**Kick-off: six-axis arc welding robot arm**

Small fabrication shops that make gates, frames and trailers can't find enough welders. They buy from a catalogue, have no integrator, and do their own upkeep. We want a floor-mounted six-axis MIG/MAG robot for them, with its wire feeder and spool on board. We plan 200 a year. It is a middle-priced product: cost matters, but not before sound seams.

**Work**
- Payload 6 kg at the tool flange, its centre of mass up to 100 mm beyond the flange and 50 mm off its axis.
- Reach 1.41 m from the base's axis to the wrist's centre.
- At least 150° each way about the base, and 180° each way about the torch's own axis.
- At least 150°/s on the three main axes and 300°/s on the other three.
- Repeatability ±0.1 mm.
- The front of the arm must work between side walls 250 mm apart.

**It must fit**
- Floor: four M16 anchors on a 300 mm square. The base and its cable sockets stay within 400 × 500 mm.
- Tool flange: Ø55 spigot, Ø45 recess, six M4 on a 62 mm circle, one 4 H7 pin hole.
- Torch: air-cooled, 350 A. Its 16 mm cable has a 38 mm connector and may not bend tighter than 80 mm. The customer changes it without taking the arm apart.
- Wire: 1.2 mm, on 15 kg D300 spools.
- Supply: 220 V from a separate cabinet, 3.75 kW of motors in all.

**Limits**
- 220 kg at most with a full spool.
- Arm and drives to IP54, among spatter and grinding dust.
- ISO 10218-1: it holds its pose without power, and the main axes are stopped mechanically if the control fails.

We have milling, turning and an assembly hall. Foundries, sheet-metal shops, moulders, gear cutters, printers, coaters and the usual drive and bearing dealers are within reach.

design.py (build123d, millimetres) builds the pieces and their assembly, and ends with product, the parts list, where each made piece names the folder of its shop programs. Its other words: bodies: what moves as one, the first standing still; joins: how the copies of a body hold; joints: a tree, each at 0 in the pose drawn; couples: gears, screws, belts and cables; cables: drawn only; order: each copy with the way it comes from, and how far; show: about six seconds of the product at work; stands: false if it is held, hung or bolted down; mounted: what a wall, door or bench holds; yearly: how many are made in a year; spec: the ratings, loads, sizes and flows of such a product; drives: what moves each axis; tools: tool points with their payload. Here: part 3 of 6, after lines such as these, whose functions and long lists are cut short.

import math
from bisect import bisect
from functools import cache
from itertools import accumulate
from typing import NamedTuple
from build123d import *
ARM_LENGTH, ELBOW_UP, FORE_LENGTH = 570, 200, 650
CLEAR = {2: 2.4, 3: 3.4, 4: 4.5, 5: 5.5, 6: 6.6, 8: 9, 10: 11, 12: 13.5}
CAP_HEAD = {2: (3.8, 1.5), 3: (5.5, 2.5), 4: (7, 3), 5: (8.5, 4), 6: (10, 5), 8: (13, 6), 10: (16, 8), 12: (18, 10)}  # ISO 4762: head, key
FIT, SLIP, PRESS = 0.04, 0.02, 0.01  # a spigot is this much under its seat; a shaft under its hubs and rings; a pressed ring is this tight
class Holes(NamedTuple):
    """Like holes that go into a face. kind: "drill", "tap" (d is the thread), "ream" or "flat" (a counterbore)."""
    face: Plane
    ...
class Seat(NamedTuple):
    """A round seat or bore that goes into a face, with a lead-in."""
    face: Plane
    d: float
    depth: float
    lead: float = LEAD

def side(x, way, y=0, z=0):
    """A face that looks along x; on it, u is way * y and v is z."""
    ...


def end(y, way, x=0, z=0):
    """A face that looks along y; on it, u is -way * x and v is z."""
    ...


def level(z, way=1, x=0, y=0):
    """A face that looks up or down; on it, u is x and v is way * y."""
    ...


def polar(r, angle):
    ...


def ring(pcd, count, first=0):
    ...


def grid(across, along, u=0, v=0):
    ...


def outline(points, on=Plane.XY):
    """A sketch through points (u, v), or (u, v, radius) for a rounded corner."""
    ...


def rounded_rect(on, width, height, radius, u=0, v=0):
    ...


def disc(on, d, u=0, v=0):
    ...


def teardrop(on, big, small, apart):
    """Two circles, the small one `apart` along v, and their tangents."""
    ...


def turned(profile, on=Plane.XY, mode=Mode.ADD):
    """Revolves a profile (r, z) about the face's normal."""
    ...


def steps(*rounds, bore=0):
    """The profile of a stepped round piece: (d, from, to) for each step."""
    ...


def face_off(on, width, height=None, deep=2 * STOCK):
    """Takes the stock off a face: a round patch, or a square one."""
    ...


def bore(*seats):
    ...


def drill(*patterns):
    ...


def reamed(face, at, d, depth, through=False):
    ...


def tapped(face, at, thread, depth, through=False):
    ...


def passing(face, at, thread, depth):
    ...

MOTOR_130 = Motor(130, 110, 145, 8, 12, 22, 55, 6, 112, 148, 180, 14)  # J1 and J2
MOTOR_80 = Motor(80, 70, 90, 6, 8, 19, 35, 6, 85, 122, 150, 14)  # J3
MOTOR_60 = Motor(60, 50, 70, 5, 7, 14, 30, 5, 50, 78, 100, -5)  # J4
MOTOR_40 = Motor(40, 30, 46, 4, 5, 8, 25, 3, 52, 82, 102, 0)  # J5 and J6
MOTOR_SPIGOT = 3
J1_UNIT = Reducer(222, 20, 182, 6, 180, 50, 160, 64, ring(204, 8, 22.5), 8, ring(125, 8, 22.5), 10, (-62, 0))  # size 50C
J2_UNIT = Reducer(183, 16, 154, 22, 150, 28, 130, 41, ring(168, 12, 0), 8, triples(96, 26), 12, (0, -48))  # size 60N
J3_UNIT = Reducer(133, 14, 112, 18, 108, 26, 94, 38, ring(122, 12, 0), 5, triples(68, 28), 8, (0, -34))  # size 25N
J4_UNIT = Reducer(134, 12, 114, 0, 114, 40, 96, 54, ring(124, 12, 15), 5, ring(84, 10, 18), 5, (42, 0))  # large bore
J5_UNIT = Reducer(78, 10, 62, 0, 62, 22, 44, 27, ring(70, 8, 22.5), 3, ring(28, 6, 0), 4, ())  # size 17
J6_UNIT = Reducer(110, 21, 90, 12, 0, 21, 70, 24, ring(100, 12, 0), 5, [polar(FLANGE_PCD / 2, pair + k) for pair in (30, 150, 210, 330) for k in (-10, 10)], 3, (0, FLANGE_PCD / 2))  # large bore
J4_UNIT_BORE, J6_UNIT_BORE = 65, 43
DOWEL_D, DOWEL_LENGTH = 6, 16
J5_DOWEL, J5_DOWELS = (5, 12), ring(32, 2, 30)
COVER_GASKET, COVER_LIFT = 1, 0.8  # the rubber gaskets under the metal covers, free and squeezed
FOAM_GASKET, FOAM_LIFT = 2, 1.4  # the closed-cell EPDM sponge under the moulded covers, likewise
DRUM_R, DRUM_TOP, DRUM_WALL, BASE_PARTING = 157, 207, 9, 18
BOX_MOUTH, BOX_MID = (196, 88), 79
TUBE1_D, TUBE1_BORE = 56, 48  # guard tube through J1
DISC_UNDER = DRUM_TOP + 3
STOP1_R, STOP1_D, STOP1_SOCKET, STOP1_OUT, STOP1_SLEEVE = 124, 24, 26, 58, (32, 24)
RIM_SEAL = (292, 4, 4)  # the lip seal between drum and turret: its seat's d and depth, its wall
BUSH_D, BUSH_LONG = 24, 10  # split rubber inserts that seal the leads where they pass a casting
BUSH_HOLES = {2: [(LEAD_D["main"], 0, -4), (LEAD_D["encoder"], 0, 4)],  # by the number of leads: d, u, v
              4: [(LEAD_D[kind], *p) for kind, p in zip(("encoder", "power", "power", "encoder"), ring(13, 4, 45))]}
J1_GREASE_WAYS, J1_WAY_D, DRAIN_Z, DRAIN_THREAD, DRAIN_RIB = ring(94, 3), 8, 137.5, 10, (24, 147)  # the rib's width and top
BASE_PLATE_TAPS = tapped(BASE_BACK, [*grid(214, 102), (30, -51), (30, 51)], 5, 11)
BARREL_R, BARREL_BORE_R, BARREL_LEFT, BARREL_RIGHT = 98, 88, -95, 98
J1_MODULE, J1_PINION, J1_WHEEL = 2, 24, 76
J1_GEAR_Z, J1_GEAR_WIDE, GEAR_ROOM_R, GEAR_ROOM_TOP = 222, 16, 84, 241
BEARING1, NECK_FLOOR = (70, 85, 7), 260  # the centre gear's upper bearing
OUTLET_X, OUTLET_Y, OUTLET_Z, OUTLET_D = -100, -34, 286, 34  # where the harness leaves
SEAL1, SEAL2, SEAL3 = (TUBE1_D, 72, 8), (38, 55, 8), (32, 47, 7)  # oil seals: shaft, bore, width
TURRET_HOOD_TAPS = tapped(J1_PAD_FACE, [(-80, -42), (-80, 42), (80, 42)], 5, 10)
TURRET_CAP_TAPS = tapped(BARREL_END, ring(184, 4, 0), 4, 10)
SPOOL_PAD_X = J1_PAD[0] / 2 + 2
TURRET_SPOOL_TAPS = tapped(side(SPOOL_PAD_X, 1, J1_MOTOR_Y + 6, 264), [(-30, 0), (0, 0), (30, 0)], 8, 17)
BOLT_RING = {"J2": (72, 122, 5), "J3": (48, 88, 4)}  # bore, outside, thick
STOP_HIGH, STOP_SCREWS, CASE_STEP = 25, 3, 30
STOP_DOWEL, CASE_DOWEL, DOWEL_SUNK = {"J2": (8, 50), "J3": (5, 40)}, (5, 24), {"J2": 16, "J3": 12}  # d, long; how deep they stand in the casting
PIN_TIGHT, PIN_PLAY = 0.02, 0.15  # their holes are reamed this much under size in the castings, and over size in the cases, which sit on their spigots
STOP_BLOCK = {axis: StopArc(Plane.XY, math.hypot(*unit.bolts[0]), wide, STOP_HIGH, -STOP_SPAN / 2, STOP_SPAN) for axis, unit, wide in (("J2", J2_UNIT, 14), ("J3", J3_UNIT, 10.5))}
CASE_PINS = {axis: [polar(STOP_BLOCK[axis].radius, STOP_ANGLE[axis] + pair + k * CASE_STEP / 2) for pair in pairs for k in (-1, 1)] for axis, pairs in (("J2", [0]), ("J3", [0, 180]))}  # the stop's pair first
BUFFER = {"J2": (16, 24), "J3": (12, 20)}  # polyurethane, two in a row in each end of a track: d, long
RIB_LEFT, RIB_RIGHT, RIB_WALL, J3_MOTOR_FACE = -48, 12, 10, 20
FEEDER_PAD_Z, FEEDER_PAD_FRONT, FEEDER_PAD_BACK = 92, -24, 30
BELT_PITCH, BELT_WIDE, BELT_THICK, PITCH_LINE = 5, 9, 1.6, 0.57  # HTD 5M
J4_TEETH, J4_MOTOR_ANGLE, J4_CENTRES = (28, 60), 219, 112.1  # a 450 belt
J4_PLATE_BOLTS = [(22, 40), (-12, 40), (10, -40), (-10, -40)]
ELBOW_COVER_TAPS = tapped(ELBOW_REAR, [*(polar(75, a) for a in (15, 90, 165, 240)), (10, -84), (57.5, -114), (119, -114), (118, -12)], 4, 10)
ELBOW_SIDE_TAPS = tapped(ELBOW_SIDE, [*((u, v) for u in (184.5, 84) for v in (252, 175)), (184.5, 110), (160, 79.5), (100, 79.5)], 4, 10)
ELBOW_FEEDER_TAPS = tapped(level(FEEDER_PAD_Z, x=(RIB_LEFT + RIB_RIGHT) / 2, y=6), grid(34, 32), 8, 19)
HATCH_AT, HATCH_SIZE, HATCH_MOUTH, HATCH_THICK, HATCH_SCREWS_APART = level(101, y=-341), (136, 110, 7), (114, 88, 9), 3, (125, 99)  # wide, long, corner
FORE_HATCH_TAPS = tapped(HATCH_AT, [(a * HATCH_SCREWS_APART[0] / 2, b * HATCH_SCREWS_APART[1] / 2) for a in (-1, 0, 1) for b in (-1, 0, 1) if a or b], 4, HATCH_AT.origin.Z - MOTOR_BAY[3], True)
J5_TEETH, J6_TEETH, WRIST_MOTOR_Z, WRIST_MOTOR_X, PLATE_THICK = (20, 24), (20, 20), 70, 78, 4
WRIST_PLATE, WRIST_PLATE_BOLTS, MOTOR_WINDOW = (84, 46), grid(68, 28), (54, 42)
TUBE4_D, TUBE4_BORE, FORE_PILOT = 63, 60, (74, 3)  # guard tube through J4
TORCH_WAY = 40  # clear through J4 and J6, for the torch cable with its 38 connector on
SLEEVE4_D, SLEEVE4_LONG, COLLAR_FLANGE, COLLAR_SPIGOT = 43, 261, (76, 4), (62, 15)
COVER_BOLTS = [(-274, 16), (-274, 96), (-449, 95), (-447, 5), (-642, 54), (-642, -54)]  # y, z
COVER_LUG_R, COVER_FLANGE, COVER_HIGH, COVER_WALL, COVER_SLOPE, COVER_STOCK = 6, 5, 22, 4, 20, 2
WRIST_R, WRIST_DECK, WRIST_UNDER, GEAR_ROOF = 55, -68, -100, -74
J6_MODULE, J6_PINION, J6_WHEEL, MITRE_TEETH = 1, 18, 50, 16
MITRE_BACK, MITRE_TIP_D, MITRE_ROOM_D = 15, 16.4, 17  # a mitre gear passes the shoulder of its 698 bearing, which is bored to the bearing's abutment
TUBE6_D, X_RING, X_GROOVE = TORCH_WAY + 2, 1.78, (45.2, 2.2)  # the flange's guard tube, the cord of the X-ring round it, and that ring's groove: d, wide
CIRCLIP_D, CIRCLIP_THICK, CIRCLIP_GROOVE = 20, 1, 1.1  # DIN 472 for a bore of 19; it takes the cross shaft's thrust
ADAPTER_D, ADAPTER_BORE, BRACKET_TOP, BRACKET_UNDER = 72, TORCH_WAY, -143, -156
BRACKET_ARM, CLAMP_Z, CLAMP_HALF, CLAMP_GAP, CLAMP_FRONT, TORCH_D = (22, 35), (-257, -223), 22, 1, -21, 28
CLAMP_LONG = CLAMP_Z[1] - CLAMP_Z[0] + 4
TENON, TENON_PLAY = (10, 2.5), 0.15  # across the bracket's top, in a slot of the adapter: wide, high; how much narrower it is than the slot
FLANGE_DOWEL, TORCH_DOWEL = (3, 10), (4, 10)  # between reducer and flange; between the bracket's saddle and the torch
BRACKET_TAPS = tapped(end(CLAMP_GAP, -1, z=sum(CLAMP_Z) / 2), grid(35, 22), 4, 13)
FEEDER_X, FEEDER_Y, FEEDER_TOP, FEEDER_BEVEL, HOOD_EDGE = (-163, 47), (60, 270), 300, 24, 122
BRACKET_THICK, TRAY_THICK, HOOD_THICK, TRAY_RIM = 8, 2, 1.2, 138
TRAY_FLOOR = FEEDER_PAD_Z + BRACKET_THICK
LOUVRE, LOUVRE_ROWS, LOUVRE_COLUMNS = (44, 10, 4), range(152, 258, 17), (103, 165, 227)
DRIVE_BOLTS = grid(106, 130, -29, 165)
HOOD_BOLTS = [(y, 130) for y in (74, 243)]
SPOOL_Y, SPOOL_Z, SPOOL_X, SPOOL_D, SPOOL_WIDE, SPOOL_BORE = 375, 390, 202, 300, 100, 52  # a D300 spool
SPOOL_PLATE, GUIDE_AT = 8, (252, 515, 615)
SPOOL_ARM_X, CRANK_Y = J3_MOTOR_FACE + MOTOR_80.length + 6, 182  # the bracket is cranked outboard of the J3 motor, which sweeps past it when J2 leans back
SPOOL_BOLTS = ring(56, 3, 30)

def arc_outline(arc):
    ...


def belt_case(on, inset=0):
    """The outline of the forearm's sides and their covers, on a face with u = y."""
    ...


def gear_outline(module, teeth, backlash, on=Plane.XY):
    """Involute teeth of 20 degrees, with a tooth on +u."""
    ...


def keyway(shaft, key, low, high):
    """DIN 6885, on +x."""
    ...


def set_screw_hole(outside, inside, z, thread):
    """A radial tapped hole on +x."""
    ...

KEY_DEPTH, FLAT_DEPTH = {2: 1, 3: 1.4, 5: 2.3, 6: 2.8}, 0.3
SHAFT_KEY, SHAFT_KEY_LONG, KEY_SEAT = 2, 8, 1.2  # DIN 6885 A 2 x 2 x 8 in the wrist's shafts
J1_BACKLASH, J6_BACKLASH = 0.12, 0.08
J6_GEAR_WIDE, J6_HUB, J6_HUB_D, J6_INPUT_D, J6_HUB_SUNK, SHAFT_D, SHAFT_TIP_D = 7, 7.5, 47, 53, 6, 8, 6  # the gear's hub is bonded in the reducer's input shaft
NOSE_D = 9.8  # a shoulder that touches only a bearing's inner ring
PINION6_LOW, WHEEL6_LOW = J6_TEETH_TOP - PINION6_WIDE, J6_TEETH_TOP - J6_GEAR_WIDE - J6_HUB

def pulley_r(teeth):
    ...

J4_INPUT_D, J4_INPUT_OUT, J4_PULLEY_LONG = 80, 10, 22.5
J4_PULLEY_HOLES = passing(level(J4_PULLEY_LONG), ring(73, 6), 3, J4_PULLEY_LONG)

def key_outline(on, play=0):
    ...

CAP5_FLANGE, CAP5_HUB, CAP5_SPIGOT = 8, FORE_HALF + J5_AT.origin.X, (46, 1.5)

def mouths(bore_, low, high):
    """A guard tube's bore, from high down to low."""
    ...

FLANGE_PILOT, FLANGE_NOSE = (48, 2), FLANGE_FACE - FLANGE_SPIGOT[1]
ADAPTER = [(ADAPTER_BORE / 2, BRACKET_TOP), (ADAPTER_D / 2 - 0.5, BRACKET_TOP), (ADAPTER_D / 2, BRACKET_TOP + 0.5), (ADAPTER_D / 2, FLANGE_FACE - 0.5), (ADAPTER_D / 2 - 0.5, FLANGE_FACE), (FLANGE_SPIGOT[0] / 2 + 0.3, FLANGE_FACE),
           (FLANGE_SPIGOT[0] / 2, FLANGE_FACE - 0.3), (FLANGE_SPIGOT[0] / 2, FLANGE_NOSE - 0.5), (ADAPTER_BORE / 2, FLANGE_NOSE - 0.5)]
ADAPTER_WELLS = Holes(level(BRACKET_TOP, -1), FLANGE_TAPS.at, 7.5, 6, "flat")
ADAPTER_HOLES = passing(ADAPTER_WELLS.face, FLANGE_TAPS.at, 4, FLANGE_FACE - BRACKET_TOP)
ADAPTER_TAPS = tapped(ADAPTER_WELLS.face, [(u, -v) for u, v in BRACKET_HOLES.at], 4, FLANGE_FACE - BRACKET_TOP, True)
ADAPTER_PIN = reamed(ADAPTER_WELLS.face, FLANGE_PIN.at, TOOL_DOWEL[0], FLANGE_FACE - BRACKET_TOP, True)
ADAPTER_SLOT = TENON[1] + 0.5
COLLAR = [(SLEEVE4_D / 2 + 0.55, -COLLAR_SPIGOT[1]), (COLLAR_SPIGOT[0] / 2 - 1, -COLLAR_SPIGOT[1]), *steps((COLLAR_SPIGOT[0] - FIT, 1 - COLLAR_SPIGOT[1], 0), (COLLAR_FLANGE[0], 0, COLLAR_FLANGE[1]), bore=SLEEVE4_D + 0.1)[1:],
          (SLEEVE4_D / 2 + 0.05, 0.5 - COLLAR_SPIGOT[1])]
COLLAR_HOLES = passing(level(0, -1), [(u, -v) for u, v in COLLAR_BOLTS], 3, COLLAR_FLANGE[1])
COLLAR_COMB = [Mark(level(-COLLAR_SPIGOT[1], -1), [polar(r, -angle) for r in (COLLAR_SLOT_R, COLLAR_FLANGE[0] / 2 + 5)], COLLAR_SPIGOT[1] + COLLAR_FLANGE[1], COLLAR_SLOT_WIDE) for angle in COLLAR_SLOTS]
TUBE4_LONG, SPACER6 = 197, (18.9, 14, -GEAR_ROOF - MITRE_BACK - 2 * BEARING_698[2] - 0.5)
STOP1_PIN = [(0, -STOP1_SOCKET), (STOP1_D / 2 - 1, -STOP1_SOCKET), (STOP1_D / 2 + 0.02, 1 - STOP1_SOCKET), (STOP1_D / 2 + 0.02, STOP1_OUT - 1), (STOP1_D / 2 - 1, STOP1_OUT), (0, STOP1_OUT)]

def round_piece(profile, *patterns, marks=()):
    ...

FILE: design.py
def make_torch_adapter():
    with BuildPart() as adapter:
        turned(ADAPTER)
        face_off(level(BRACKET_TOP), TENON[0], ADAPTER_D + 2, ADAPTER_SLOT)
        drill(ADAPTER_WELLS, ADAPTER_HOLES, ADAPTER_TAPS, ADAPTER_PIN)
    return adapter.part


def make_j4_guard_tube():
    return round_piece([(TUBE4_D / 2, 0), (TUBE4_D / 2, TUBE4_LONG), *mouths(TUBE4_BORE, 0, TUBE4_LONG)])


def make_j4_sleeve():
    return round_piece([(SLEEVE4_D / 2, 0), (SLEEVE4_D / 2, SLEEVE4_LONG), *mouths(TORCH_WAY, 0, SLEEVE4_LONG)])


def make_j4_collar():
    return round_piece(COLLAR, COLLAR_HOLES, marks=COLLAR_COMB)


def make_j1_stop_pin():
    return round_piece(STOP1_PIN)


def make_j6_bearing_spacer():
    return round_piece(steps((SPACER6[0], 0, SPACER6[2]), bore=SPACER6[1]))


# ================================================================ Milled pieces
STOP_HOLES = {axis: passing(level(STOP_HIGH), [polar(STOP_BLOCK[axis].radius, k * CASE_STEP) for k in (-1, 0, 1)], unit.screw, STOP_HIGH) for axis, unit in (("J2", J2_UNIT), ("J3", J3_UNIT))}
STOP_PINS = {axis: reamed(level(STOP_HIGH), [polar(STOP_BLOCK[axis].radius, k * CASE_STEP / 2) for k in (-1, 1)], d, STOP_HIGH, True) for axis, (d, _) in STOP_DOWEL.items()}


def stop_block(axis):
    with BuildPart() as block:
        extrude(arc_outline(STOP_BLOCK[axis]), STOP_HIGH, dir=(0, 0, 1))
        drill(STOP_HOLES[axis], STOP_PINS[axis])
    return block.part


def make_j2_stop_block():
    return stop_block("J2")


def make_j3_stop_block():
    return stop_block("J3")


CLAMP_SEAT = -13  # the heads bear level with the corners, all round
CLAMP_OUTLINE = [(-CLAMP_HALF, -CLAMP_GAP), (-CLAMP_HALF, CLAMP_SEAT), (-11, CLAMP_FRONT), (11, CLAMP_FRONT), (CLAMP_HALF, CLAMP_SEAT), (CLAMP_HALF, -CLAMP_GAP)]
CLAMP_WELLS = Holes(end(CLAMP_FRONT, -1, z=CLAMP_LONG / 2), BRACKET_TAPS.at, 8, CLAMP_SEAT - CLAMP_FRONT, "flat")
CLAMP_HOLES = passing(CLAMP_WELLS.face, BRACKET_TAPS.at, 4, -CLAMP_FRONT - CLAMP_GAP)


def make_torch_clamp():
    with BuildPart() as clamp:
        extrude(outline(CLAMP_OUTLINE), CLAMP_LONG)
        bore(Seat(level(CLAMP_LONG), TORCH_D, CLAMP_LONG, 0))
        drill(CLAMP_WELLS, CLAMP_HOLES)
    return clamp.part


# ================================================================ Sheet pieces: each flat lies on z = 0
def slot(length, wide, u, v, angle=0):
    with BuildSketch() as sketch:
        with Locations((u, v)):
            SlotCenterToCenter(length, wide, rotation=angle)
    return sketch.face()


def discs(points, d):
    return [disc(Plane.XY, d, *p) for p in points]


def plate(shape, windows, thick, *patterns):
    with BuildPart() as piece:
        extrude(shape, thick)
        for window in windows:
            extrude(window, thick, dir=(0, 0, 1), mode=Mode.SUBTRACT)
        drill(*patterns)
    return piece.part


def plate_taps(points, thread, thick=PLATE_THICK):
    return tapped(level(thick), points, thread, thick, True)


TENSION, J4_PLATE_THICK = 3, 5  # a motor plate's travel
WRIST_PLATE_TAPS, J4_PLATE_TAPS = plate_taps(MOTOR_40.bolts, MOTOR_40.screw), plate_taps(MOTOR_60.bolts, MOTOR_60.screw, J4_PLATE_THICK)


def wrist_plate_flat():
    return rounded_rect(Plane.XY, *WRIST_PLATE, 6), [*discs([(0, 0)], MOTOR_40.spigot + 0.2), *(slot(TENSION, CLEAR[4], *p) for p in WRIST_PLATE_BOLTS)]


def j4_plate_flat():
    shape = outline([(33, 47, 5), (-21, 47, 5), (-31, 34, 5), (-31, -29, 5), (-13, -47, 5), (15, -47, 5), (33, -29, 5)])
    return shape, [*discs([(0, 0)], MOTOR_60.spigot + 0.2), *(slot(TENSION, CLEAR[5], *p, 180 - J4_MOTOR_ANGLE) for p in J4_PLATE_BOLTS)]


def make_wrist_motor_plate():
    return plate(*wrist_plate_flat(), PLATE_THICK, WRIST_PLATE_TAPS)


def make_j4_motor_plate():
    return plate(*j4_plate_flat(), J4_PLATE_THICK, J4_PLATE_TAPS)


def hatch_flat():
    return rounded_rect(Plane.XY, *HATCH_SIZE), discs(FORE_HATCH_TAPS.at, CLEAR[4])


def make_motor_hatch():
    return plate(*hatch_flat(), HATCH_THICK)


SIDE_THICK, SIDE_FITTING, ROUND_FITTING_D, ROUND_FITTING_BOLTS = 4, (136, 208), 86, ring(74, 4)
SIDE_TAPS = plate_taps([(SIDE_FITTING[0] + u, SIDE_FITTING[1] + v) for u, v in ROUND_FITTING_BOLTS], 4, SIDE_THICK)
SIDE_GLAND = plate_taps([(102, 163)], 16, SIDE_THICK)  # for the shock sensor's lead


def side_plate_flat():
    shape = outline([(191, 260, 3), (191, 98, 3), (169, 72, 3), (77, 72, 3), (77, 260, 3)])
    return shape, [*discs([SIDE_FITTING], OUTLET_D), *discs(ELBOW_SIDE_TAPS.at, CLEAR[4])]


def make_elbow_side_plate():
    return plate(*side_plate_flat(), SIDE_THICK, SIDE_TAPS, SIDE_GLAND)


def bolt_ring_flat(axis):
    inside, outside, _ = BOLT_RING[axis]
    return disc(Plane.XY, outside), [disc(Plane.XY, inside)]


RING_HOLES = {axis: passing(level(BOLT_RING[axis][2]), unit.output_bolts, unit.output_screw, BOLT_RING[axis][2]) for axis, unit in (("J2", J2_UNIT), ("J3", J3_UNIT))}


def make_j2_bolt_ring():
    return plate(*bolt_ring_flat("J2"), BOLT_RING["J2"][2], RING_HOLES["J2"])


def make_j3_bolt_ring():
    return plate(*bolt_ring_flat("J3"), BOLT_RING["J3"][2], RING_HOLES["J3"])


GASKET_THICK, GASKET_FITTED, PANEL_SIZE = 2, 1.6, (228, 116)  # the screws squeeze the gasket by a fifth


class Socket(NamedTuple):
    """A heavy-duty bulkhead housing, upright on the connector plate. The two differ in size, so that neither lead fits the other's."""
    u: int
    cutout: int
    bolts_apart: int

    @property
    def bolts(self):
        return grid(32, self.bolts_apart, self.u)


POWER_SOCKET, SIGNAL_SOCKET = Socket(72, 82, 103), Socket(-12, 60, 83)  # sizes 16B and 10B
SOCKETS = (POWER_SOCKET, SIGNAL_SOCKET)
CELL_D, CELL_LONG, HOLDER_AT, HOLDER_SIZE = 26, 50, (-64, 0), (60, 56, 29)
HOLDER_BOLTS = [(HOLDER_AT[0], v) for v in (-34, 34)]
PANEL_TAPS = plate_taps([p for s in SOCKETS for p in s.bolts] + HOLDER_BOLTS, 4)


def panel_flat():
    return rounded_rect(Plane.XY, *PANEL_SIZE, 5), [*(rounded_rect(Plane.XY, 35, s.cutout, 2, s.u) for s in SOCKETS), *discs(BASE_PLATE_TAPS.at, CLEAR[5])]


def gasket_flat():
    return rounded_rect(Plane.XY, *PANEL_SIZE, 5), [rounded_rect(Plane.XY, *BOX_MOUTH, 12), *discs(BASE_PLATE_TAPS.at, CLEAR[5])]


def make_connector_plate():
    return plate(*panel_flat(), PLATE_THICK, PANEL_TAPS)


def make_connector_gasket():
    return plate(*gasket_flat(), GASKET_THICK)


FEEDER_BOLTS = [(ELBOW_FEEDER_TAPS.face.origin.X + u, ELBOW_FEEDER_TAPS.face.origin.Y + v) for u, v in ELBOW_FEEDER_TAPS.at]
FEEDER_TAPS = plate_taps(DRIVE_BOLTS, 6, BRACKET_THICK)


def feeder_bracket_flat():
    shape = outline([(RIB_LEFT + 1, FEEDER_PAD_FRONT + 2, 6), (RIB_RIGHT + 2, FEEDER_PAD_FRONT + 2, 6), (RIB_RIGHT + 2, 36, 20), (RIB_RIGHT + 24, FEEDER_Y[0], 20), (RIB_RIGHT + 24, FEEDER_Y[1] - 24, 10), (-104, FEEDER_Y[1] - 24, 10), (-104, FEEDER_Y[0], 20), (RIB_LEFT + 1, 36, 20)])
    return shape, [rounded_rect(Plane.XY, 66, 96, 12, -29, 165), *discs(FEEDER_BOLTS, CLEAR[8])]


def make_feeder_bracket():
    return plate(*feeder_bracket_flat(), BRACKET_THICK, FEEDER_TAPS)


def strip(points, thick, radius, on):
    """The section of a bent sheet whose outside runs through the points, turning left at each."""
    ways = [(Vector(b) - Vector(a)).normalized() for a, b in zip(points, points[1:])]
    lefts = [Vector(-w.Y, w.X) for w in ways]
    inward = [lefts[0], *((a + b) / (1 + a.dot(b)) for a, b in zip(lefts, lefts[1:])), lefts[-1]]
    inner = [tuple(Vector(p) + n * thick)[:2] for p, n in zip(points, inward)]
    return outline([points[0], *((*p, radius + thick) for p in points[1:-1]), points[-1], inner[-1], *((*p, radius) for p in inner[-2:0:-1]), inner[0]], on)


TRAY_X, TRAY_TOP, TRAY_RELIEF = (FEEDER_X[0] + HOOD_THICK, FEEDER_X[1] - HOOD_THICK), FEEDER_TOP - HOOD_THICK, 5
TRAY_HEEL = 14  # the rear wall rises by two half bends, which clear the brake's ram
TRAY_PORTS = {"front": [(0, ELBOW_UP, 42), (-108, 135, 16.2)], "rear": [(0, ELBOW_UP, 18), (-50, 140, 20.2), (-80, 140, 20.2), (-110, 140, 20.2)]}  # x, z, d: a grommet, then glands
CLINCH_D = 5.4  # the hole for an M4 self-clinching nut
TRAY_NUT_HOLES = [Holes(side(x, way), [(way * y, z) for y, z in HOOD_BOLTS], CLINCH_D, TRAY_THICK, through=True) for x, way in zip(TRAY_X, (-1, 1))]
LIP_X, LIP_WIDE, LIP_RELIEF = (-135, -36), 20, (3, 6)  # a tab of the front wall is bent in under the hood's top; the notches beside it: wide, deep
LIP_NUT_HOLES = Holes(level(TRAY_TOP, y=FEEDER_Y[0] + 12), [(LIP_X[0] + 9 + 27 * k, 0) for k in range(4)], CLINCH_D, TRAY_THICK, through=True)
WING_SCREW = 1  # which of the four is a wing screw


def make_feeder_tray():
    (x0, x1), (y0, y1) = TRAY_X, FEEDER_Y
    left, right, notch, foot = x0 + TRAY_RELIEF, x1 - TRAY_RELIEF, LIP_X[1] + LIP_RELIEF[0], TRAY_TOP - LIP_RELIEF[1]
    with BuildPart() as tray:
        extrude(strip([(y0, TRAY_TOP), (y0, TRAY_FLOOR), (y1 - TRAY_HEEL, TRAY_FLOOR), (y1, TRAY_FLOOR + TRAY_HEEL), (y1, TRAY_TOP)], TRAY_THICK, TRAY_THICK, side(left, 1)), right - left)
        extrude(outline([(left, TRAY_TOP - FEEDER_BEVEL + 4), (left + FEEDER_BEVEL - 4, TRAY_TOP), (left, TRAY_TOP)], end(y1, -1)), y1 - y0, mode=Mode.SUBTRACT)
        extrude(strip([(x0, TRAY_RIM), (x0, TRAY_FLOOR), (x1, TRAY_FLOOR), (x1, TRAY_RIM)], TRAY_THICK, TRAY_THICK, end(y1 - TRAY_HEEL - TRAY_RELIEF, -1)), y1 - y0 - TRAY_HEEL - 2 * TRAY_RELIEF)
        extrude(outline([(left, TRAY_TOP), (left, foot), (notch, foot), (notch, TRAY_TOP)], end(y0, -1)), -TRAY_THICK, mode=Mode.SUBTRACT)
        extrude(strip([(y0 + LIP_WIDE, TRAY_TOP), (y0, TRAY_TOP), (y0, foot)], TRAY_THICK, TRAY_THICK, side(LIP_X[0], 1)), LIP_X[1] - LIP_X[0])
        for y, wall in ((y0 + TRAY_THICK, "front"), (y1, "rear")):
            for x, z, d in TRAY_PORTS[wall]:
                extrude(disc(end(y, -1), d, x, z), TRAY_THICK, mode=Mode.SUBTRACT)
        drill(passing(level(TRAY_FLOOR + TRAY_THICK), DRIVE_BOLTS, 6, TRAY_THICK), *TRAY_NUT_HOLES, LIP_NUT_HOLES)
    return tray.part


HOOD_PATH = [(FEEDER_X[1], HOOD_EDGE), (FEEDER_X[1], FEEDER_TOP), (FEEDER_X[0] + FEEDER_BEVEL, FEEDER_TOP), (FEEDER_X[0], FEEDER_TOP - FEEDER_BEVEL), (FEEDER_X[0], HOOD_EDGE)]


@cache
def louvre():
    """A louvre's hood on z = 0, open toward -y."""
    length, wide, high = LOUVRE
    with BuildPart() as hood:
        extrude(outline([(-wide / 2, 0), (wide / 2, 0), (-wide / 2, high)], side(0, 1)), length / 2, both=True)
        extrude(outline([(-length / 2, 0), (length / 2, 0), (length / 2 - high, high), (high - length / 2, high)], end(0, -1)), wide, both=True, mode=Mode.INTERSECT)
    return hood.part


def make_feeder_hood():
    length, wide, _ = LOUVRE
    vents = [side(FEEDER_X[0], -1, y, z) for y in LOUVRE_COLUMNS for z in LOUVRE_ROWS]
    with BuildPart() as hood:
        extrude(strip(HOOD_PATH, HOOD_THICK, HOOD_THICK, end(FEEDER_Y[1], -1)), FEEDER_Y[1] - FEEDER_Y[0])
        add([Location(at) * louvre() for at in vents])
        add([Location(at.offset(-HOOD_THICK)) * louvre() for at in vents], mode=Mode.SUBTRACT)
        drill(*(passing(h.face.offset(HOOD_THICK), h.at, 4, HOOD_THICK) for h in (*TRAY_NUT_HOLES, LIP_NUT_HOLES)))
    return hood.part


SPOOL_BEND, GUIDE_WIDE, GUIDE_REACH, GUIDE_HOLE, GUIDE_ROOT = 12, 44, GUIDE_AT[0] + 24, 16, GUIDE_AT[2] - 24
CRANK_Z, CRANK_OUT, CRANK_LAP = (252, 340), SPOOL_ARM_X - SPOOL_PAD_X, SPOOL_PLATE * math.tan(math.radians(22.5))  # two bends of 45 degrees
CRANK_END = CRANK_Y + CRANK_OUT + 12
SPOOL_HEEL = [(CRANK_Y - 14, CRANK_Z[1]), (110, CRANK_Z[1], 20), (60, 290, 20), (60, CRANK_Z[0], 6), (CRANK_Y - 14, CRANK_Z[0])]
SPOOL_OUTLINE = [(CRANK_END, CRANK_Z[0]), (CRANK_END + 40, CRANK_Z[0], 40), (SPOOL_Y + 52, SPOOL_Z - 24, 40), (GUIDE_AT[1] + GUIDE_WIDE / 2, GUIDE_ROOT - 20, 20), (GUIDE_AT[1] + GUIDE_WIDE / 2, GUIDE_ROOT),
                 (GUIDE_AT[1] - GUIDE_WIDE / 2, GUIDE_ROOT), (GUIDE_AT[1] - GUIDE_WIDE / 2, GUIDE_ROOT - 14, 6), (SPOOL_Y - 40, SPOOL_Z + 36, 40), (CRANK_END + 20, CRANK_Z[1], 20), (CRANK_END, CRANK_Z[1])]
SPOOL_FOOT = [(TURRET_SPOOL_TAPS.face.origin.Y + u, TURRET_SPOOL_TAPS.face.origin.Z) for u, _ in TURRET_SPOOL_TAPS.at]
SPOOL_HUB_BOLTS = [(SPOOL_Y + u, SPOOL_Z + v) for u, v in SPOOL_BOLTS]


def make_spool_bracket():
    x, y, z = GUIDE_AT
    with BuildPart() as bracket:
        extrude(outline(SPOOL_HEEL, side(SPOOL_PAD_X, 1)), SPOOL_PLATE)
        near, far, knee = SPOOL_PAD_X + SPOOL_PLATE, SPOOL_ARM_X + SPOOL_PLATE, CRANK_Y + CRANK_OUT
        extrude(outline([(SPOOL_PAD_X, SPOOL_HEEL[0][0]), (SPOOL_PAD_X, CRANK_Y, SPOOL_BEND + SPOOL_PLATE), (SPOOL_ARM_X, knee, SPOOL_BEND), (SPOOL_ARM_X, CRANK_END),
                         (far, CRANK_END), (far, knee - CRANK_LAP, SPOOL_BEND + SPOOL_PLATE), (near, CRANK_Y - CRANK_LAP, SPOOL_BEND), (near, SPOOL_HEEL[0][0])], level(CRANK_Z[0])), CRANK_Z[1] - CRANK_Z[0])
        extrude(outline(SPOOL_OUTLINE, side(SPOOL_ARM_X, 1)), SPOOL_PLATE)
        extrude(strip([(GUIDE_REACH, z), (SPOOL_ARM_X, z), (SPOOL_ARM_X, GUIDE_ROOT)], SPOOL_PLATE, SPOOL_BEND, end(y + GUIDE_WIDE / 2, -1)), GUIDE_WIDE)
        drill(passing(side(near, 1), SPOOL_FOOT, 8, SPOOL_PLATE), passing(side(far, 1), SPOOL_HUB_BOLTS, 8, SPOOL_PLATE), Holes(level(z), [(x, y)], GUIDE_HOLE + 0.5, SPOOL_PLATE, through=True))
    return bracket.part


# ================================================================ Moulded covers, each with its rim on z = 0
SHELL, SHELL_FOOT, MOULD_DRAFT = 3, 4, 1

FLUTE_ROUND = SHELL / 2  # inside, where an open flute meets the wall
# Each screw bears on a flanged steel limiter, which is pressed into the cover's foot and stands on the casting. The plastic carries only the sponge gasket's push, some 20 N a screw.
LIMITER, LIMITER_FLANGE, LIMITER_TIGHT = {4: (6, 8), 5: (7.5, 10)}, 1, 0.05  # by the thread: its d and its flange's


def limiter_holes(taps):
    return Holes(level(SHELL_FOOT), taps.at, LIMITER[taps.d][0] - LIMITER_TIGHT, SHELL_FOOT, through=True)


def flutes(bolts, d, low, high):
    """Cones that widen upward, by a mould's draft."""
    return [Solid.make_cone(d / 2, d / 2 + (high - low) * math.tan(math.radians(MOULD_DRAFT)), high - low, level(low, 1, *p)) for p in bolts]


def open_flutes(bolts, ways, d, low, high):
    """Flutes that run out through a side, or both sides of a corner, and leave no skin there. ways: outward, along u and v"""
    wide, cuts = d + 2 * (high - low) * math.tan(math.radians(MOULD_DRAFT)), []
    for (u, v), (a, b) in zip(bolts, ways):
        top = rounded_rect(Plane.XY, 3 * wide, 3 * wide, wide / 2) if a and b else slot(2 * wide, wide, 0, 0, 90 * b)
        cuts.append(extrude(level(high, -1, u + a * wide, v + b * wide) * top, high - low, taper=MOULD_DRAFT, mode=Mode.PRIVATE))
    return cuts


def shell(shape, high, bolts, ways, thread, edge):
    """The outside and the room of a cover over an outline, with a flute down to a foot at each screw."""
    flute = CAP_HEAD[thread][0] + 3
    with BuildPart() as room:
        extrude(offset(shape, -SHELL, mode=Mode.PRIVATE), high - SHELL, taper=MOULD_DRAFT)
        fillet(room.faces().sort_by(Axis.Z)[-1].edges(), edge - SHELL)
        add(open_flutes(bolts, ways, flute + 2 * SHELL, 0, high), mode=Mode.SUBTRACT)
        fillet(room.edges(Select.NEW).filter_by_position(Axis.Z, SHELL_FOOT + 1, high + 1), FLUTE_ROUND)
    with BuildPart() as outside:
        extrude(shape, high, taper=MOULD_DRAFT)
        fillet(outside.faces().sort_by(Axis.Z)[-1].edges(), edge)
        add(open_flutes(bolts, ways, flute, SHELL_FOOT, high + 1), mode=Mode.SUBTRACT)
        fillet(outside.edges(Select.NEW).filter_by_position(Axis.Z, SHELL_FOOT + 1, high + 1), FLUTE_ROUND + SHELL)
    return outside.part, room.part


def moulded(outside, room, *patterns):
    with BuildPart() as cover:
        add(outside)
        add(room, mode=Mode.SUBTRACT)
        drill(*patterns)
    return cover.part


HOOD1_SIZE, BELT_COVER_HIGH, CAP2_HIGH = (174, 143, MOTOR_130.length + 8), 34, 72
HOOD1_NOTCH = (66, 22, 38)  # for the leads of the motor, which is sealed in itself: x, wide, high
HOOD1_FLUTES = [(-1, 0), (-1, 0), (1, 0)]  # the way out of each screw's flute


@cache
def j1_hood_shell():
    outside, room = shell(rounded_rect(Plane.XY, *HOOD1_SIZE[:2], 14), HOOD1_SIZE[2], TURRET_HOOD_TAPS.at, HOOD1_FLUTES, 5, 10)
    x, wide, high = HOOD1_NOTCH
    with BuildPart() as notched:
        extrude(outline([(x - wide / 2 - 1, 0), (x + wide / 2 + 1, 0), (x + wide / 2, high, 9), (x - wide / 2, high, 9)], end(-HOOD1_SIZE[1] / 2 + 14, -1)), 20)
        add(outside, mode=Mode.INTERSECT)
        add(room)
    return outside, notched.part


def make_j1_motor_hood():
    return moulded(*j1_hood_shell(), limiter_holes(TURRET_HOOD_TAPS))


J4_COVER = [(126, -4, 8), (80, -4, 3), (80, 34, 40), (34, 80, 40), (-34, 80, 40), (-79, 34, 40), (-79, -34, 40), (-20, -90, 20), (50.5, -90, 2), (50.5, -122.5, 10), (126, -122.5, 10)]
J4_COVER_FLUTES = [(1, 0), (0, 1), (-1, 0), (-1, -1), (0, -1), (-1, -1), (1, -1), (1, 1)]  # the way out of each screw's flute
WIPER_D = TUBE4_D + 4  # the guard tube ends in a grommet of the cover, so that no lead lies in the belt's room or on the tube's edge
COVER4_WAY_OFF = [[0, 12, 0], [0, 0, 7], [0, 62, 0], [0, 0, 220]]  # off the tube and the motor's plate, over the arm's hub, back along the sleeve, and up in front of the feeder


@cache
def j4_cover_shell():
    return shell(outline(J4_COVER), BELT_COVER_HIGH, ELBOW_COVER_TAPS.at, J4_COVER_FLUTES, 4, 8)


def make_j4_belt_cover():
    return moulded(*j4_cover_shell(), limiter_holes(ELBOW_COVER_TAPS), Holes(level(BELT_COVER_HIGH), [(0, 0)], WIPER_D, SHELL, through=True))


@cache
def j2_cap_shell():
    r, bolts = BARREL_R - 2, TURRET_CAP_TAPS.at
    with BuildPart() as room:
        turned([(0, 0), (r - SHELL, 0), (r - SHELL - 1, 47, 6), (72, CAP2_HIGH - SHELL, 4), (0, CAP2_HIGH - SHELL)])
        add(flutes(bolts, 10 + 2 * SHELL, 0, CAP2_HIGH), mode=Mode.SUBTRACT)
    with BuildPart() as outside:
        turned([(0, 0), (r, 0), (r - 1, 48, 8), (73, CAP2_HIGH, 6), (0, CAP2_HIGH)])
        for lug in discs(bolts, 11):
            extrude(lug, SHELL_FOOT, taper=MOULD_DRAFT)
        add(flutes(bolts, 10, SHELL_FOOT, CAP2_HIGH), mode=Mode.SUBTRACT)
    return outside.part, room.part


def make_j2_motor_cap():
    return moulded(*j2_cap_shell(), limiter_holes(TURRET_CAP_TAPS))


# ================================================================ The covers' gaskets
def band(shape, wide, bolts, hole=CLEAR[4]):
    """A band along an outline, with an eye at each M4 screw."""
    with BuildSketch() as sketch:
        add(shape)
        offset(amount=-wide, mode=Mode.SUBTRACT)
        with Locations(*bolts):
            Circle(COVER_LUG_R - 0.5)
            Circle(hole / 2, mode=Mode.SUBTRACT)
    face = sketch.face()
    return Face(face.outer_wire()), [Face(wire) for wire in face.inner_wires()]


def belt_gasket_flat():
    return band(belt_case(Plane.XY), 6, COVER_BOLTS)


def side_gasket_flat():
    return band(side_plate_flat()[0], 10, ELBOW_SIDE_TAPS.at)


def j4_gasket_flat():
    return band(outline(J4_COVER), SHELL + 0.5, ELBOW_COVER_TAPS.at, LIMITER[4][0] + 0.2)


def j2_gasket_flat():
    return band(disc(Plane.XY, 2 * BARREL_R - 4), 7, TURRET_CAP_TAPS.at, LIMITER[4][0] + 0.2)


def hatch_gasket_flat():
    shape, holes = hatch_flat()
    return shape, [rounded_rect(Plane.XY, *HATCH_MOUTH), *holes]


def gasket(shape, windows, thick=COVER_GASKET):
    with BuildPart() as piece:
        extrude(shape, thick, dir=(0, 0, 1))
        for window in windows:
            extrude(window, thick, dir=(0, 0, 1), mode=Mode.SUBTRACT)
    return piece.part


def make_hatch_gasket():
    return gasket(*hatch_gasket_flat())


def make_belt_cover_gasket():
    return gasket(*belt_gasket_flat())


def make_side_plate_gasket():
    return gasket(*side_gasket_flat())


def make_j4_cover_gasket():
    return gasket(*j4_gasket_flat(), FOAM_GASKET)


def make_j2_cap_gasket():
    return gasket(*j2_gasket_flat(), FOAM_GASKET)


# ================================================================ The encoders' battery
BOARD_SIZE, BOARD_BOLTS, BOARD_POST = (58, 52, 1.6), grid(50, 44), 5
CELL_AT = [(way * (CELL_D / 2 + 1.2), CELL_D / 2 + 0.2) for way in (-1, 1)]  # u, and height off the plate
LEAD_SLOT = 6  # in each end wall, open toward the plate: a cell drops in with its leads and their plug on
CELL_PLUGS, PIN_PITCH = [(-14, -18), (12, -18)], 2.5  # the plus pins of the cells' JST XH sockets
ENCODER_PLUG, ENCODER_PITCH = (0, 16), 2  # that of the encoders' JST PH socket, which a cell's plug doesn't fit


def make_battery_holder():
    wide, long, high = HOLDER_SIZE
    with BuildPart() as holder:
        extrude(rounded_rect(Plane.XY, wide, long, 3), high)
        extrude(rounded_rect(Plane.XY, 16, 80, 4), SHELL_FOOT)
        for post in discs(BOARD_BOLTS, 7):
            extrude(post, high + BOARD_POST)
        r = CELL_D / 2 + 0.3
        for u, h in CELL_AT:
            extrude(outline([(u - r, 0), (u + r, 0), (u + r, h + r, r - 0.5), (u - r, h + r, r - 0.5)], end(0, -1)), CELL_LONG / 2 + 0.4, both=True, mode=Mode.SUBTRACT)
            extrude(end(0, -1) * slot(h + LEAD_SLOT, LEAD_SLOT, u, (h - LEAD_SLOT) / 2, 90), long / 2, both=True, mode=Mode.SUBTRACT)
        drill(passing(level(SHELL_FOOT), [(0, v) for _, v in HOLDER_BOLTS], 4, SHELL_FOOT), Holes(level(high + BOARD_POST), BOARD_BOLTS, 2.3, 9, "flat"))
    return holder.part


def make_battery_board():
    return plate(rounded_rect(Plane.XY, *BOARD_SIZE[:2], 2), discs(BOARD_BOLTS, 3.2), BOARD_SIZE[2])


# ================================================================ Bought parts
def hex_socket(on, across, depth):
    extrude(outline(ring(across / math.cos(math.radians(30)), 6), on), -depth, mode=Mode.SUBTRACT)


@cache
def make_screw(d, length):
    """ISO 4762."""
    head, key = CAP_HEAD[d]
    with BuildPart() as screw:
        turned([(0, -length), (0.4 * d, -length), (d / 2, 0.1 * d - length), (d / 2, 0), (head / 2, 0), (head / 2, 0.9 * d), (head / 2 - 0.1 * d, d), (0, d)])
        hex_socket(level(d), key, 0.55 * d)
    return screw.part


@cache
def make_set_screw(d, length):
    """ISO 4026."""
    with BuildPart() as screw:
        turned([(0, -length), (0.38 * d, -length), (d / 2, 0.12 * d - length), (d / 2, 0), (0, 0)])
        hex_socket(Plane.XY, d / 2, 0.39 * length)
    return screw.part


WING_SIZE = (4, 8)


def make_wing_screw():
    """DIN 316."""
    d, length = WING_SIZE
    with BuildPart() as screw:
        turned([(0, -length), (0.4 * d, -length), (d / 2, 0.1 * d - length), (d / 2, 0), (4, 0), (3, 4.5), (0, 4.5)])
        extrude(outline([(-3, 1), (3, 1), (11, 6, 2), (8, 11, 2), (2, 4), (-2, 4), (-8, 11, 2), (-11, 6, 2)], Plane.XZ), 0.8, both=True)
    return screw.part


def make_board_screw():
    with BuildPart() as screw:
        turned([(0, -9.5), (1.45, -7.2), (1.45, 0), (2.75, 0), (2.75, 2.4, 1.2), (0, 2.4)])
    return screw.part


@cache
def make_dowel(d=DOWEL_D, length=DOWEL_LENGTH):
    """ISO 2338, or ISO 8734 if it is hardened."""
    return round_piece([(0, 0), (0.4 * d, 0), (d / 2, 0.1 * d), (d / 2, length - 0.1 * d), (0.4 * d, length), (0, length)])


@cache
def make_shaft_key():
    with BuildPart() as key:
        extrude(key_outline(Plane.XY, SLIP), SHAFT_KEY, dir=(0, 0, 1))
    return key.part


@cache
def make_ring(inside, outside, wide):
    return round_piece(steps((outside, 0, wide), bore=inside))


def race_d(bearing):
    return bearing[0] + 0.32 * (bearing[1] - bearing[0])


def make_inner_ring(bearing):
    return make_ring(bearing[0], race_d(bearing), bearing[2])


def make_outer_ring(bearing):
    return make_ring(race_d(bearing) + 0.1, *bearing[1:])


@cache
def make_oil_seal(shaft, seat, wide):
    a, b = shaft / 2, seat / 2
    return round_piece([(a + 1, 0), (b, 0), (b, wide), (b - 1, wide), (b - 1, 1.2), (a + 1.8, 1.2), (a + 1.4, wide - 0.6), (a, wide - 1), (a, wide - 1.6)])


def make_rim_seal():
    """On its seat's floor; the turret's underside presses its lip down by 0.3."""
    d, deep, wall = RIM_SEAL
    r, top = d / 2, deep + DISC_UNDER - DRUM_TOP + 0.3
    return round_piece([(r - wall, 0), (r, 0), (r, deep - 1), (r - wall + 2, deep - 0.5), (r + 1.5, top), (r + 0.3, top), (r - wall, deep)])


CORD, O_GROOVE = 2, (2.8, 1.5)  # O-rings; their groove, wide and deep


def make_o_ring(seat):
    """At its free size; the groove's floor squeezes it by a quarter."""
    with BuildPart() as o_ring:
        Torus((seat - CORD) / 2, CORD / 2)
    return o_ring.part


def make_x_ring():
    """At its free size; its groove squeezes it by a tenth."""
    lobes = [(-1, -1), (-0.5, -1), (0, -0.65), (0.5, -1)]
    quarters = [Vector(p).rotate(Axis.Z, 90 * k) * (X_RING / 2) for k in range(4) for p in lobes]
    return round_piece([((TUBE6_D + X_RING) / 2 + p.X, p.Y) for p in quarters])


def o_groove(seat, z):
    turned(steps((seat + 1, z - O_GROOVE[0] / 2, z + O_GROOVE[0] / 2), bore=seat - 2 * O_GROOVE[1]), mode=Mode.SUBTRACT)


def motor_section(m, z):
    """The frame, with its corners relieved for the screws."""
    half, inner = m.frame / 2, m.pcd / 8**0.5 - CAP_HEAD[m.screw][0] / 2 - 1
    corner = [(half, inner - 2), (inner, inner, 3), (inner - 2, half)]
    return outline([(*tuple(Vector(p[:2]).rotate(Axis.Z, 90 * k))[:2], *p[2:]) for k in range(4) for p in corner], level(z))


LOW_SOCKET = (12, 10, 6)  # on the small frames, with its plug: across, along, high


def motor_socket(m, z, size, way):
    """A keyed socket on the +x side; on the large frames, its plug is angled toward the flange."""
    y = way * m.aside
    if m.frame >= 80:
        extrude(rounded_rect(side(m.frame / 2 - 16, 1, y, z), size, size, 3), 23)
        extrude(rounded_rect(side(m.frame / 2 + 7, 1, y, z), size - 4, size - 4, 4), 8)
        extrude(disc(level(z, 1, m.frame / 2 + 9, y), 11), size / 2 + 5)
    else:
        extrude(rounded_rect(side(m.frame / 2 - 6, 1, m.aside, z), *LOW_SOCKET[:2], 1.5), LOW_SOCKET[2] + 6)


@cache
def make_stator(m):
    with BuildPart() as stator:
        extrude(outline(grid(m.frame, m.frame), level(-m.flange)), m.flange)
        extrude(motor_section(m, -m.stator), m.stator - m.flange)
        turned(steps((m.pcd + 2.5 * m.screw, -m.stator, 0)), mode=Mode.INTERSECT)
        turned(steps((m.spigot - FIT, 0, MOTOR_SPIGOT)))
        motor_socket(m, 16 - m.stator, 24, 1)
        turned(steps((m.frame / 2, -m.stator, -m.flange - 2), (m.shaft + 0.1, -m.flange - 2, MOTOR_SPIGOT)), mode=Mode.SUBTRACT)
        drill(passing(Plane.XY, m.bolts, m.screw, m.flange))
    return stator.part


@cache
def make_brake(m):
    with BuildPart() as brake:
        extrude(motor_section(m, -m.brake), m.brake - m.stator)
        turned(steps((m.shaft + 0.1, -m.brake, -m.stator)), mode=Mode.SUBTRACT)
    return brake.part


@cache
def make_encoder(m):
    with BuildPart() as encoder:
        extrude(outline([(*p, m.frame / 10) for p in ring(0.92 * m.frame, 8, 22.5)], level(-m.length)), m.length - m.brake)
        fillet(encoder.faces().sort_by(Axis.Z)[0].edges(), m.frame / 20)
        motor_socket(m, -m.brake - 11, 18, -1)
        turned(steps((m.frame / 2, 4 - m.length, -m.brake)), mode=Mode.SUBTRACT)
    return encoder.part


def shaft_tap(m):
    return tapped(level(m.shaft_length), [(0, 0)], 6, 16)


def key_top(m):
    return m.shaft / 2 + KEY_DEPTH[m.key] - 0.3


@cache
def make_rotor(m):
    with BuildPart() as rotor:
        turned(steps((m.frame / 2 - 4, -m.brake - 8, -m.brake - 6), (m.shaft - 0.02, -m.brake - 6, 0.1 - m.stator), (m.frame / 2 - 1, 0.1 - m.stator, -m.flange - 2.1), (m.shaft - 0.02, -m.flange - 2.1, m.shaft_length)))
        extrude(outline(grid(m.key, m.key - 0.02, key_top(m) - m.key / 2), level(MOTOR_SPIGOT + 5)), m.shaft_length - MOTOR_SPIGOT - 7)
        if m.frame >= 80:
            drill(shaft_tap(m))
    return rotor.part


def output_taps(unit):
    return tapped(level(unit.output), unit.output_bolts, unit.output_screw, 2 * unit.output_screw + 2)


def case_body(unit, *rooms):
    """A reducer's case, with the rooms (d, from, to) that its other parts turn in."""
    rounds = [(unit.spigot_d - FIT, -unit.spigot, 0), (unit.flange_d, 0, unit.flange), (unit.nose_d - FIT, unit.flange, unit.nose)]
    turned(steps(*(r for r in rounds if r[2] > r[1])))
    turned(steps(*rooms), mode=Mode.SUBTRACT)
    drill(passing(level(unit.flange), unit.bolts, unit.screw, unit.flange))


O_RING_AT = {"J1": (J1_UNIT.spigot_d, -3), "J2": (J2_UNIT.spigot_d, -6), "J3": (J3_UNIT.spigot_d, -6), "J4": (J4_UNIT.nose_d, J4_UNIT.flange + 6), "J5": (J5_UNIT.nose_d, J5_UNIT.flange + 5), "J6": (J6_UNIT.spigot_d, -3)}


def cycloidal_case(unit, axis):
    """The carrier's waist runs in the case's two angular-contact bearings."""
    with BuildPart() as case:
        case_body(unit, (unit.output_d + 0.1, -unit.spigot, 4), (unit.output_d - 7.9, 4, 12), (unit.output_d + 0.1, 12, unit.nose))
        if axis in CASE_PINS:  # the reducer's maker reams these to order, before the case is hardened and filled
            drill(Holes(level(unit.flange), CASE_PINS[axis], STOP_DOWEL[axis][0] + PIN_PLAY, unit.flange, through=True))
        o_groove(*O_RING_AT[axis])
    return case.part


def cycloidal_carrier(unit, *bores):
    with BuildPart() as carrier:
        turned(steps((unit.output_d - FIT, -unit.spigot, 3.95), (unit.output_d - 8, 3.95, 12.05), (unit.output_d - FIT, 12.05, unit.output)))
        turned(steps(*bores), mode=Mode.SUBTRACT)
        drill(output_taps(unit), Holes(level(unit.output), [unit.dowel], DOWEL_D, DOWEL_LENGTH / 2, "flat"))
    return carrier.part


def make_j1_case():
    return cycloidal_case(J1_UNIT, "J1")


def make_j2_case():
    return cycloidal_case(J2_UNIT, "J2")


def make_j3_case():
    return cycloidal_case(J3_UNIT, "J3")


def make_j1_carrier():
    """The bores of its three cranks let the grease through; they are drawn as plain holes."""
    with BuildPart() as carrier:
        add(cycloidal_carrier(J1_UNIT, (70.1, -J1_UNIT.spigot, 3.95), (80.1, 3.95, 10.05), (TUBE1_D + 2, 10.05, J1_UNIT.output)))
        drill(Holes(level(J1_UNIT.output), J1_GREASE_WAYS, J1_WAY_D, J1_UNIT.output + J1_UNIT.spigot, through=True))
    return carrier.part


def make_j2_carrier():
    return cycloidal_carrier(J2_UNIT, (SEAL2[0] + 2, -J2_UNIT.spigot, J2_UNIT.output))


def make_j3_carrier():
    return cycloidal_carrier(J3_UNIT, (19, -J3_UNIT.spigot, J3_UNIT.output))


def make_j1_centre_gear():
    top = DISC_UNDER - J1_GEAR_Z
    with BuildPart() as gear:
        extrude(gear_outline(J1_MODULE, J1_WHEEL, J1_BACKLASH, level(top - J1_GEAR_WIDE)), J1_GEAR_WIDE)
        shoulder = DISC_UNDER - GEAR_ROOM_TOP
        turned(steps((BEARING1[0] + PRESS, shoulder - BEARING1[2], shoulder), (BEARING1[0] + 4, shoulder, top - J1_GEAR_WIDE)))
        turned(steps((70, top, 4), (80, 4, 10)))
        turned(steps((TUBE1_D + 2, shoulder - BEARING1[2], 10)), mode=Mode.SUBTRACT)
    return gear.part


INPUT_TIP = 92


def input_gear(m, sleeve, stem):
    """A cycloidal reducer's input gear, bored for the motor; its teeth are the reducer's."""
    with BuildPart() as gear:
        nose = m.shaft_length + 5  # a cone leads the sleeve into the seal's lip
        turned([(0, MOTOR_SPIGOT + 2), (sleeve / 2, MOTOR_SPIGOT + 2), (sleeve / 2, nose - 4), (sleeve / 2 - 1.5, nose), (stem / 2, nose), (stem / 2, INPUT_TIP - 1), (stem / 2 - 1, INPUT_TIP), (0, INPUT_TIP)])
        turned(steps((m.shaft, 0, m.shaft_length), (CLEAR[6], m.shaft_length, INPUT_TIP)), mode=Mode.SUBTRACT)
        keyway(m.shaft, m.key, 0, m.shaft_length)
    return gear.part


def make_j2_input_gear():
    return input_gear(MOTOR_130, SEAL2[0], 20)


def make_j3_input_gear():
    return input_gear(MOTOR_80, SEAL3[0], 16)


def make_j4_case():
    with BuildPart() as case:
        case_body(J4_UNIT, (J4_INPUT_D + 0.1, 0, 6), (J4_UNIT.output_d - 4, 6, 20), (J4_UNIT.output_d + 0.1, 20, J4_UNIT.nose))
        o_groove(*O_RING_AT["J4"])
    return case.part


def make_j4_output():
    with BuildPart() as output:
        turned(steps((J4_UNIT.output_d, 20.05, J4_UNIT.output), bore=J4_UNIT_BORE))
        bore(Seat(level(J4_UNIT.output), FORE_PILOT[0], FORE_PILOT[1] + 1))
        drill(output_taps(J4_UNIT), Holes(level(J4_UNIT.output), [J4_UNIT.dowel], DOWEL_D, DOWEL_LENGTH / 2, "flat"))
    return output.part


J4_INPUT_TAPS = tapped(level(-J4_INPUT_OUT, -1), J4_PULLEY_HOLES.at, 3, 10)


def make_j4_input():
    return round_piece(steps((J4_INPUT_D - FIT, -J4_INPUT_OUT, 6.05), (J4_UNIT.output_d - 4.1, 6.05, 19.95), bore=J4_UNIT_BORE), J4_INPUT_TAPS)


CUP5_FLOOR, CUP5_BORE = 16, 42
OUTPUT5_PINS = Holes(level(J5_UNIT.output), [(-u, v) for u, v in J5_DOWELS], J5_DOWEL[0], J5_DOWEL[1] / 2, "flat")


def make_j5_case():
    with BuildPart() as case:
        case_body(J5_UNIT, (CAP5_SPIGOT[0], 0, 2), (J5_UNIT.output_d + 0.1, 2, 13), (J5_UNIT.output_d + 8.1, 13, 18), (J5_UNIT.output_d + 0.1, 18, J5_UNIT.nose))
        o_groove(*O_RING_AT["J5"])
    return case.part


def make_j5_output():
    with BuildPart() as output:
        turned(steps((J5_UNIT.output_d - FIT, 2, 13.05), (J5_UNIT.output_d + 8, 13.05, 17.95), (J5_UNIT.output_d - FIT, 17.95, J5_UNIT.output)))
        turned(steps((CUP5_BORE, 2, CUP5_FLOOR)), mode=Mode.SUBTRACT)
        drill(passing(level(J5_UNIT.output), J5_UNIT.output_bolts, J5_UNIT.output_screw, J5_UNIT.output - CUP5_FLOOR), OUTPUT5_PINS)
    return output.part


WAVE5_SCREW = set_screw_hole(CUP5_BORE / 2, SHAFT_D / 2 - 1, 5.5, 3)


def make_j5_wave_generator():
    with BuildPart() as wave:
        turned(steps((NOSE_D, CAP5_SPIGOT[1], 2.5), (CUP5_BORE - 0.1, 2.5, 9), bore=SHAFT_D))
        keyway(SHAFT_D, SHAFT_KEY, CAP5_SPIGOT[1], 9)
        drill(WAVE5_SCREW)
    return wave.part


def make_j6_case():
    with BuildPart() as case:
        case_body(J6_UNIT, (J6_INPUT_D + 0.1, -J6_UNIT.spigot, -6), (J6_UNIT.output_d - 4, -6, 3), (J6_UNIT.output_d + 0.1, 3, 9), (J6_UNIT.output_d + 10.1, 9, 16), (J6_UNIT.output_d + 0.1, 16, J6_UNIT.flange))
        turned([(56, 13), (54.6, 14), (56, 15)], mode=Mode.SUBTRACT)
        o_groove(*O_RING_AT["J6"])
    return case.part


def make_j6_output():
    with BuildPart() as output:
        turned(steps((J6_UNIT.output_d, 3.05, 9.05), (J6_UNIT.output_d + 10, 9.05, 15.95), (J6_UNIT.output_d, 15.95, J6_UNIT.output), bore=J6_UNIT_BORE))
        bore(Seat(level(J6_UNIT.output), FLANGE_PILOT[0], FLANGE_PILOT[1] + 0.5, 0))
        drill(output_taps(J6_UNIT), Holes(level(J6_UNIT.output), [J6_UNIT.dowel], FLANGE_DOWEL[0], FLANGE_DOWEL[1] / 2, "flat"))
    return output.part


INPUT6_END = WRIST_UNDER - WHEEL6_LOW - J6_HUB_SUNK
INPUT6_SCREW = set_screw_hole(J6_INPUT_D / 2, J6_HUB_D / 2 - 0.5, INPUT6_END + 2.5, 3)


def make_j6_input():
    with BuildPart() as shaft:
        turned(steps((J6_INPUT_D, INPUT6_END, -5.95), (J6_UNIT.output_d - 4.1, -5.95, 2.95), bore=J6_UNIT_BORE))
        bore(Seat(level(INPUT6_END, -1), J6_HUB_D, J6_HUB_SUNK, 0.3))
        drill(INPUT6_SCREW)
    return shaft.part


MITRE_HUB = 13
MITRE_SCREW = set_screw_hole(MITRE_HUB / 2, SHAFT_TIP_D / 2 - 1, 3.5 - MITRE_BACK, 3)


@cache
def make_mitre_gear():
    """Module 1, with its apex at the origin, its back toward -z and a tooth on +x."""
    cone, face = MITRE_TEETH / 2 * 2**0.5, 3.2
    back = Plane(Vector(1, 0, -1).normalized() * cone, x_dir=(1, 0, 1), z_dir=(-1, 0, 1))

    def spot(distance, height):
        return (distance + height * distance / cone) / 2**0.5, (height * distance / cone - distance) / 2**0.5
    gap = [(-1.25, -0.52), (0, -0.86), (0.6, -1.12), (1.3, -1.52), (1.3, 1.52), (0.6, 1.12), (0, 0.86), (-1.25, 0.52)]
    with BuildPart() as cutter:
        loft([outline([(u * f, v * f) for u, v in gap], back.offset(cone * (1 - f))) for f in (1.06, 0.6)], ruled=True)
    with BuildPart() as gear:
        turned([(SHAFT_TIP_D / 2, -MITRE_BACK), (NOSE_D / 2, -MITRE_BACK), (MITRE_HUB / 2, 1 - MITRE_BACK), spot(cone, MITRE_HUB / 2**0.5 - cone), spot(cone, 1), spot(cone - face, 1), spot(cone - face, -2), (SHAFT_TIP_D / 2, spot(cone - face, -2)[1])])
        add([Rot(0, 0, 360 * (k + 0.5) / MITRE_TEETH) * cutter.part for k in range(MITRE_TEETH)], mode=Mode.SUBTRACT)
        turned(steps((2 * MITRE_TIP_D, -MITRE_BACK, 0), bore=MITRE_TIP_D), mode=Mode.SUBTRACT)
        keyway(SHAFT_TIP_D, SHAFT_KEY, -MITRE_BACK, 0)
        drill(MITRE_SCREW)
    return gear.part


def make_belt(teeth, centres):
    """From the large pulley at the origin to the small one on +y; its teeth are left off."""
    small, large = (pulley_r(t) + 0.02 for t in teeth)
    with BuildPart() as belt:
        extrude(teardrop(Plane.XY, large + BELT_THICK, small + BELT_THICK, centres), BELT_WIDE / 2, both=True)
        extrude(teardrop(Plane.XY, large, small, centres), BELT_WIDE, both=True, mode=Mode.SUBTRACT)
    return belt.part


def make_j1_buffer():
    return make_ring(STOP1_D + 0.1, *STOP1_SLEEVE)


def make_buffer(axis):
    d, long = BUFFER[axis]
    return round_piece(steps((d, 0, long)))


def make_circlip():
    eyes = [polar(7.9, 270 + way * 26) for way in (-1, 1)]
    with BuildPart() as clip:
        turned(steps((CIRCLIP_D, 0, CIRCLIP_THICK), bore=CIRCLIP_D - 4.4))
        for eye in discs(eyes, 3.8):
            extrude(eye, CIRCLIP_THICK)
        extrude(outline(grid(4, 8, v=-CIRCLIP_D / 2)), CIRCLIP_THICK, mode=Mode.SUBTRACT)
        drill(Holes(level(CIRCLIP_THICK), eyes, 1.7, CIRCLIP_THICK, through=True))
    return clip.part


@cache
def make_clinch_nut():
    return round_piece(steps((CLINCH_D, -0.9, 0), (7.9, 0, 2), bore=4))


@cache
def make_cable_bush(leads):
    return round_piece(steps((BUSH_D - 0.1, -BUSH_LONG, 0), (BUSH_D + 4, 0, 2)), *(Holes(level(2), [(u, v)], d + 0.2, BUSH_LONG + 2, through=True) for d, u, v in BUSH_HOLES[leads]))


@cache
def make_limiter(thread, lift):
    """Its flange lies on a cover's foot, at z = 0."""
    d, flange = LIMITER[thread]
    return round_piece(steps((d, -SHELL_FOOT - lift, 0), (flange, 0, LIMITER_FLANGE), bore=thread + 0.3))
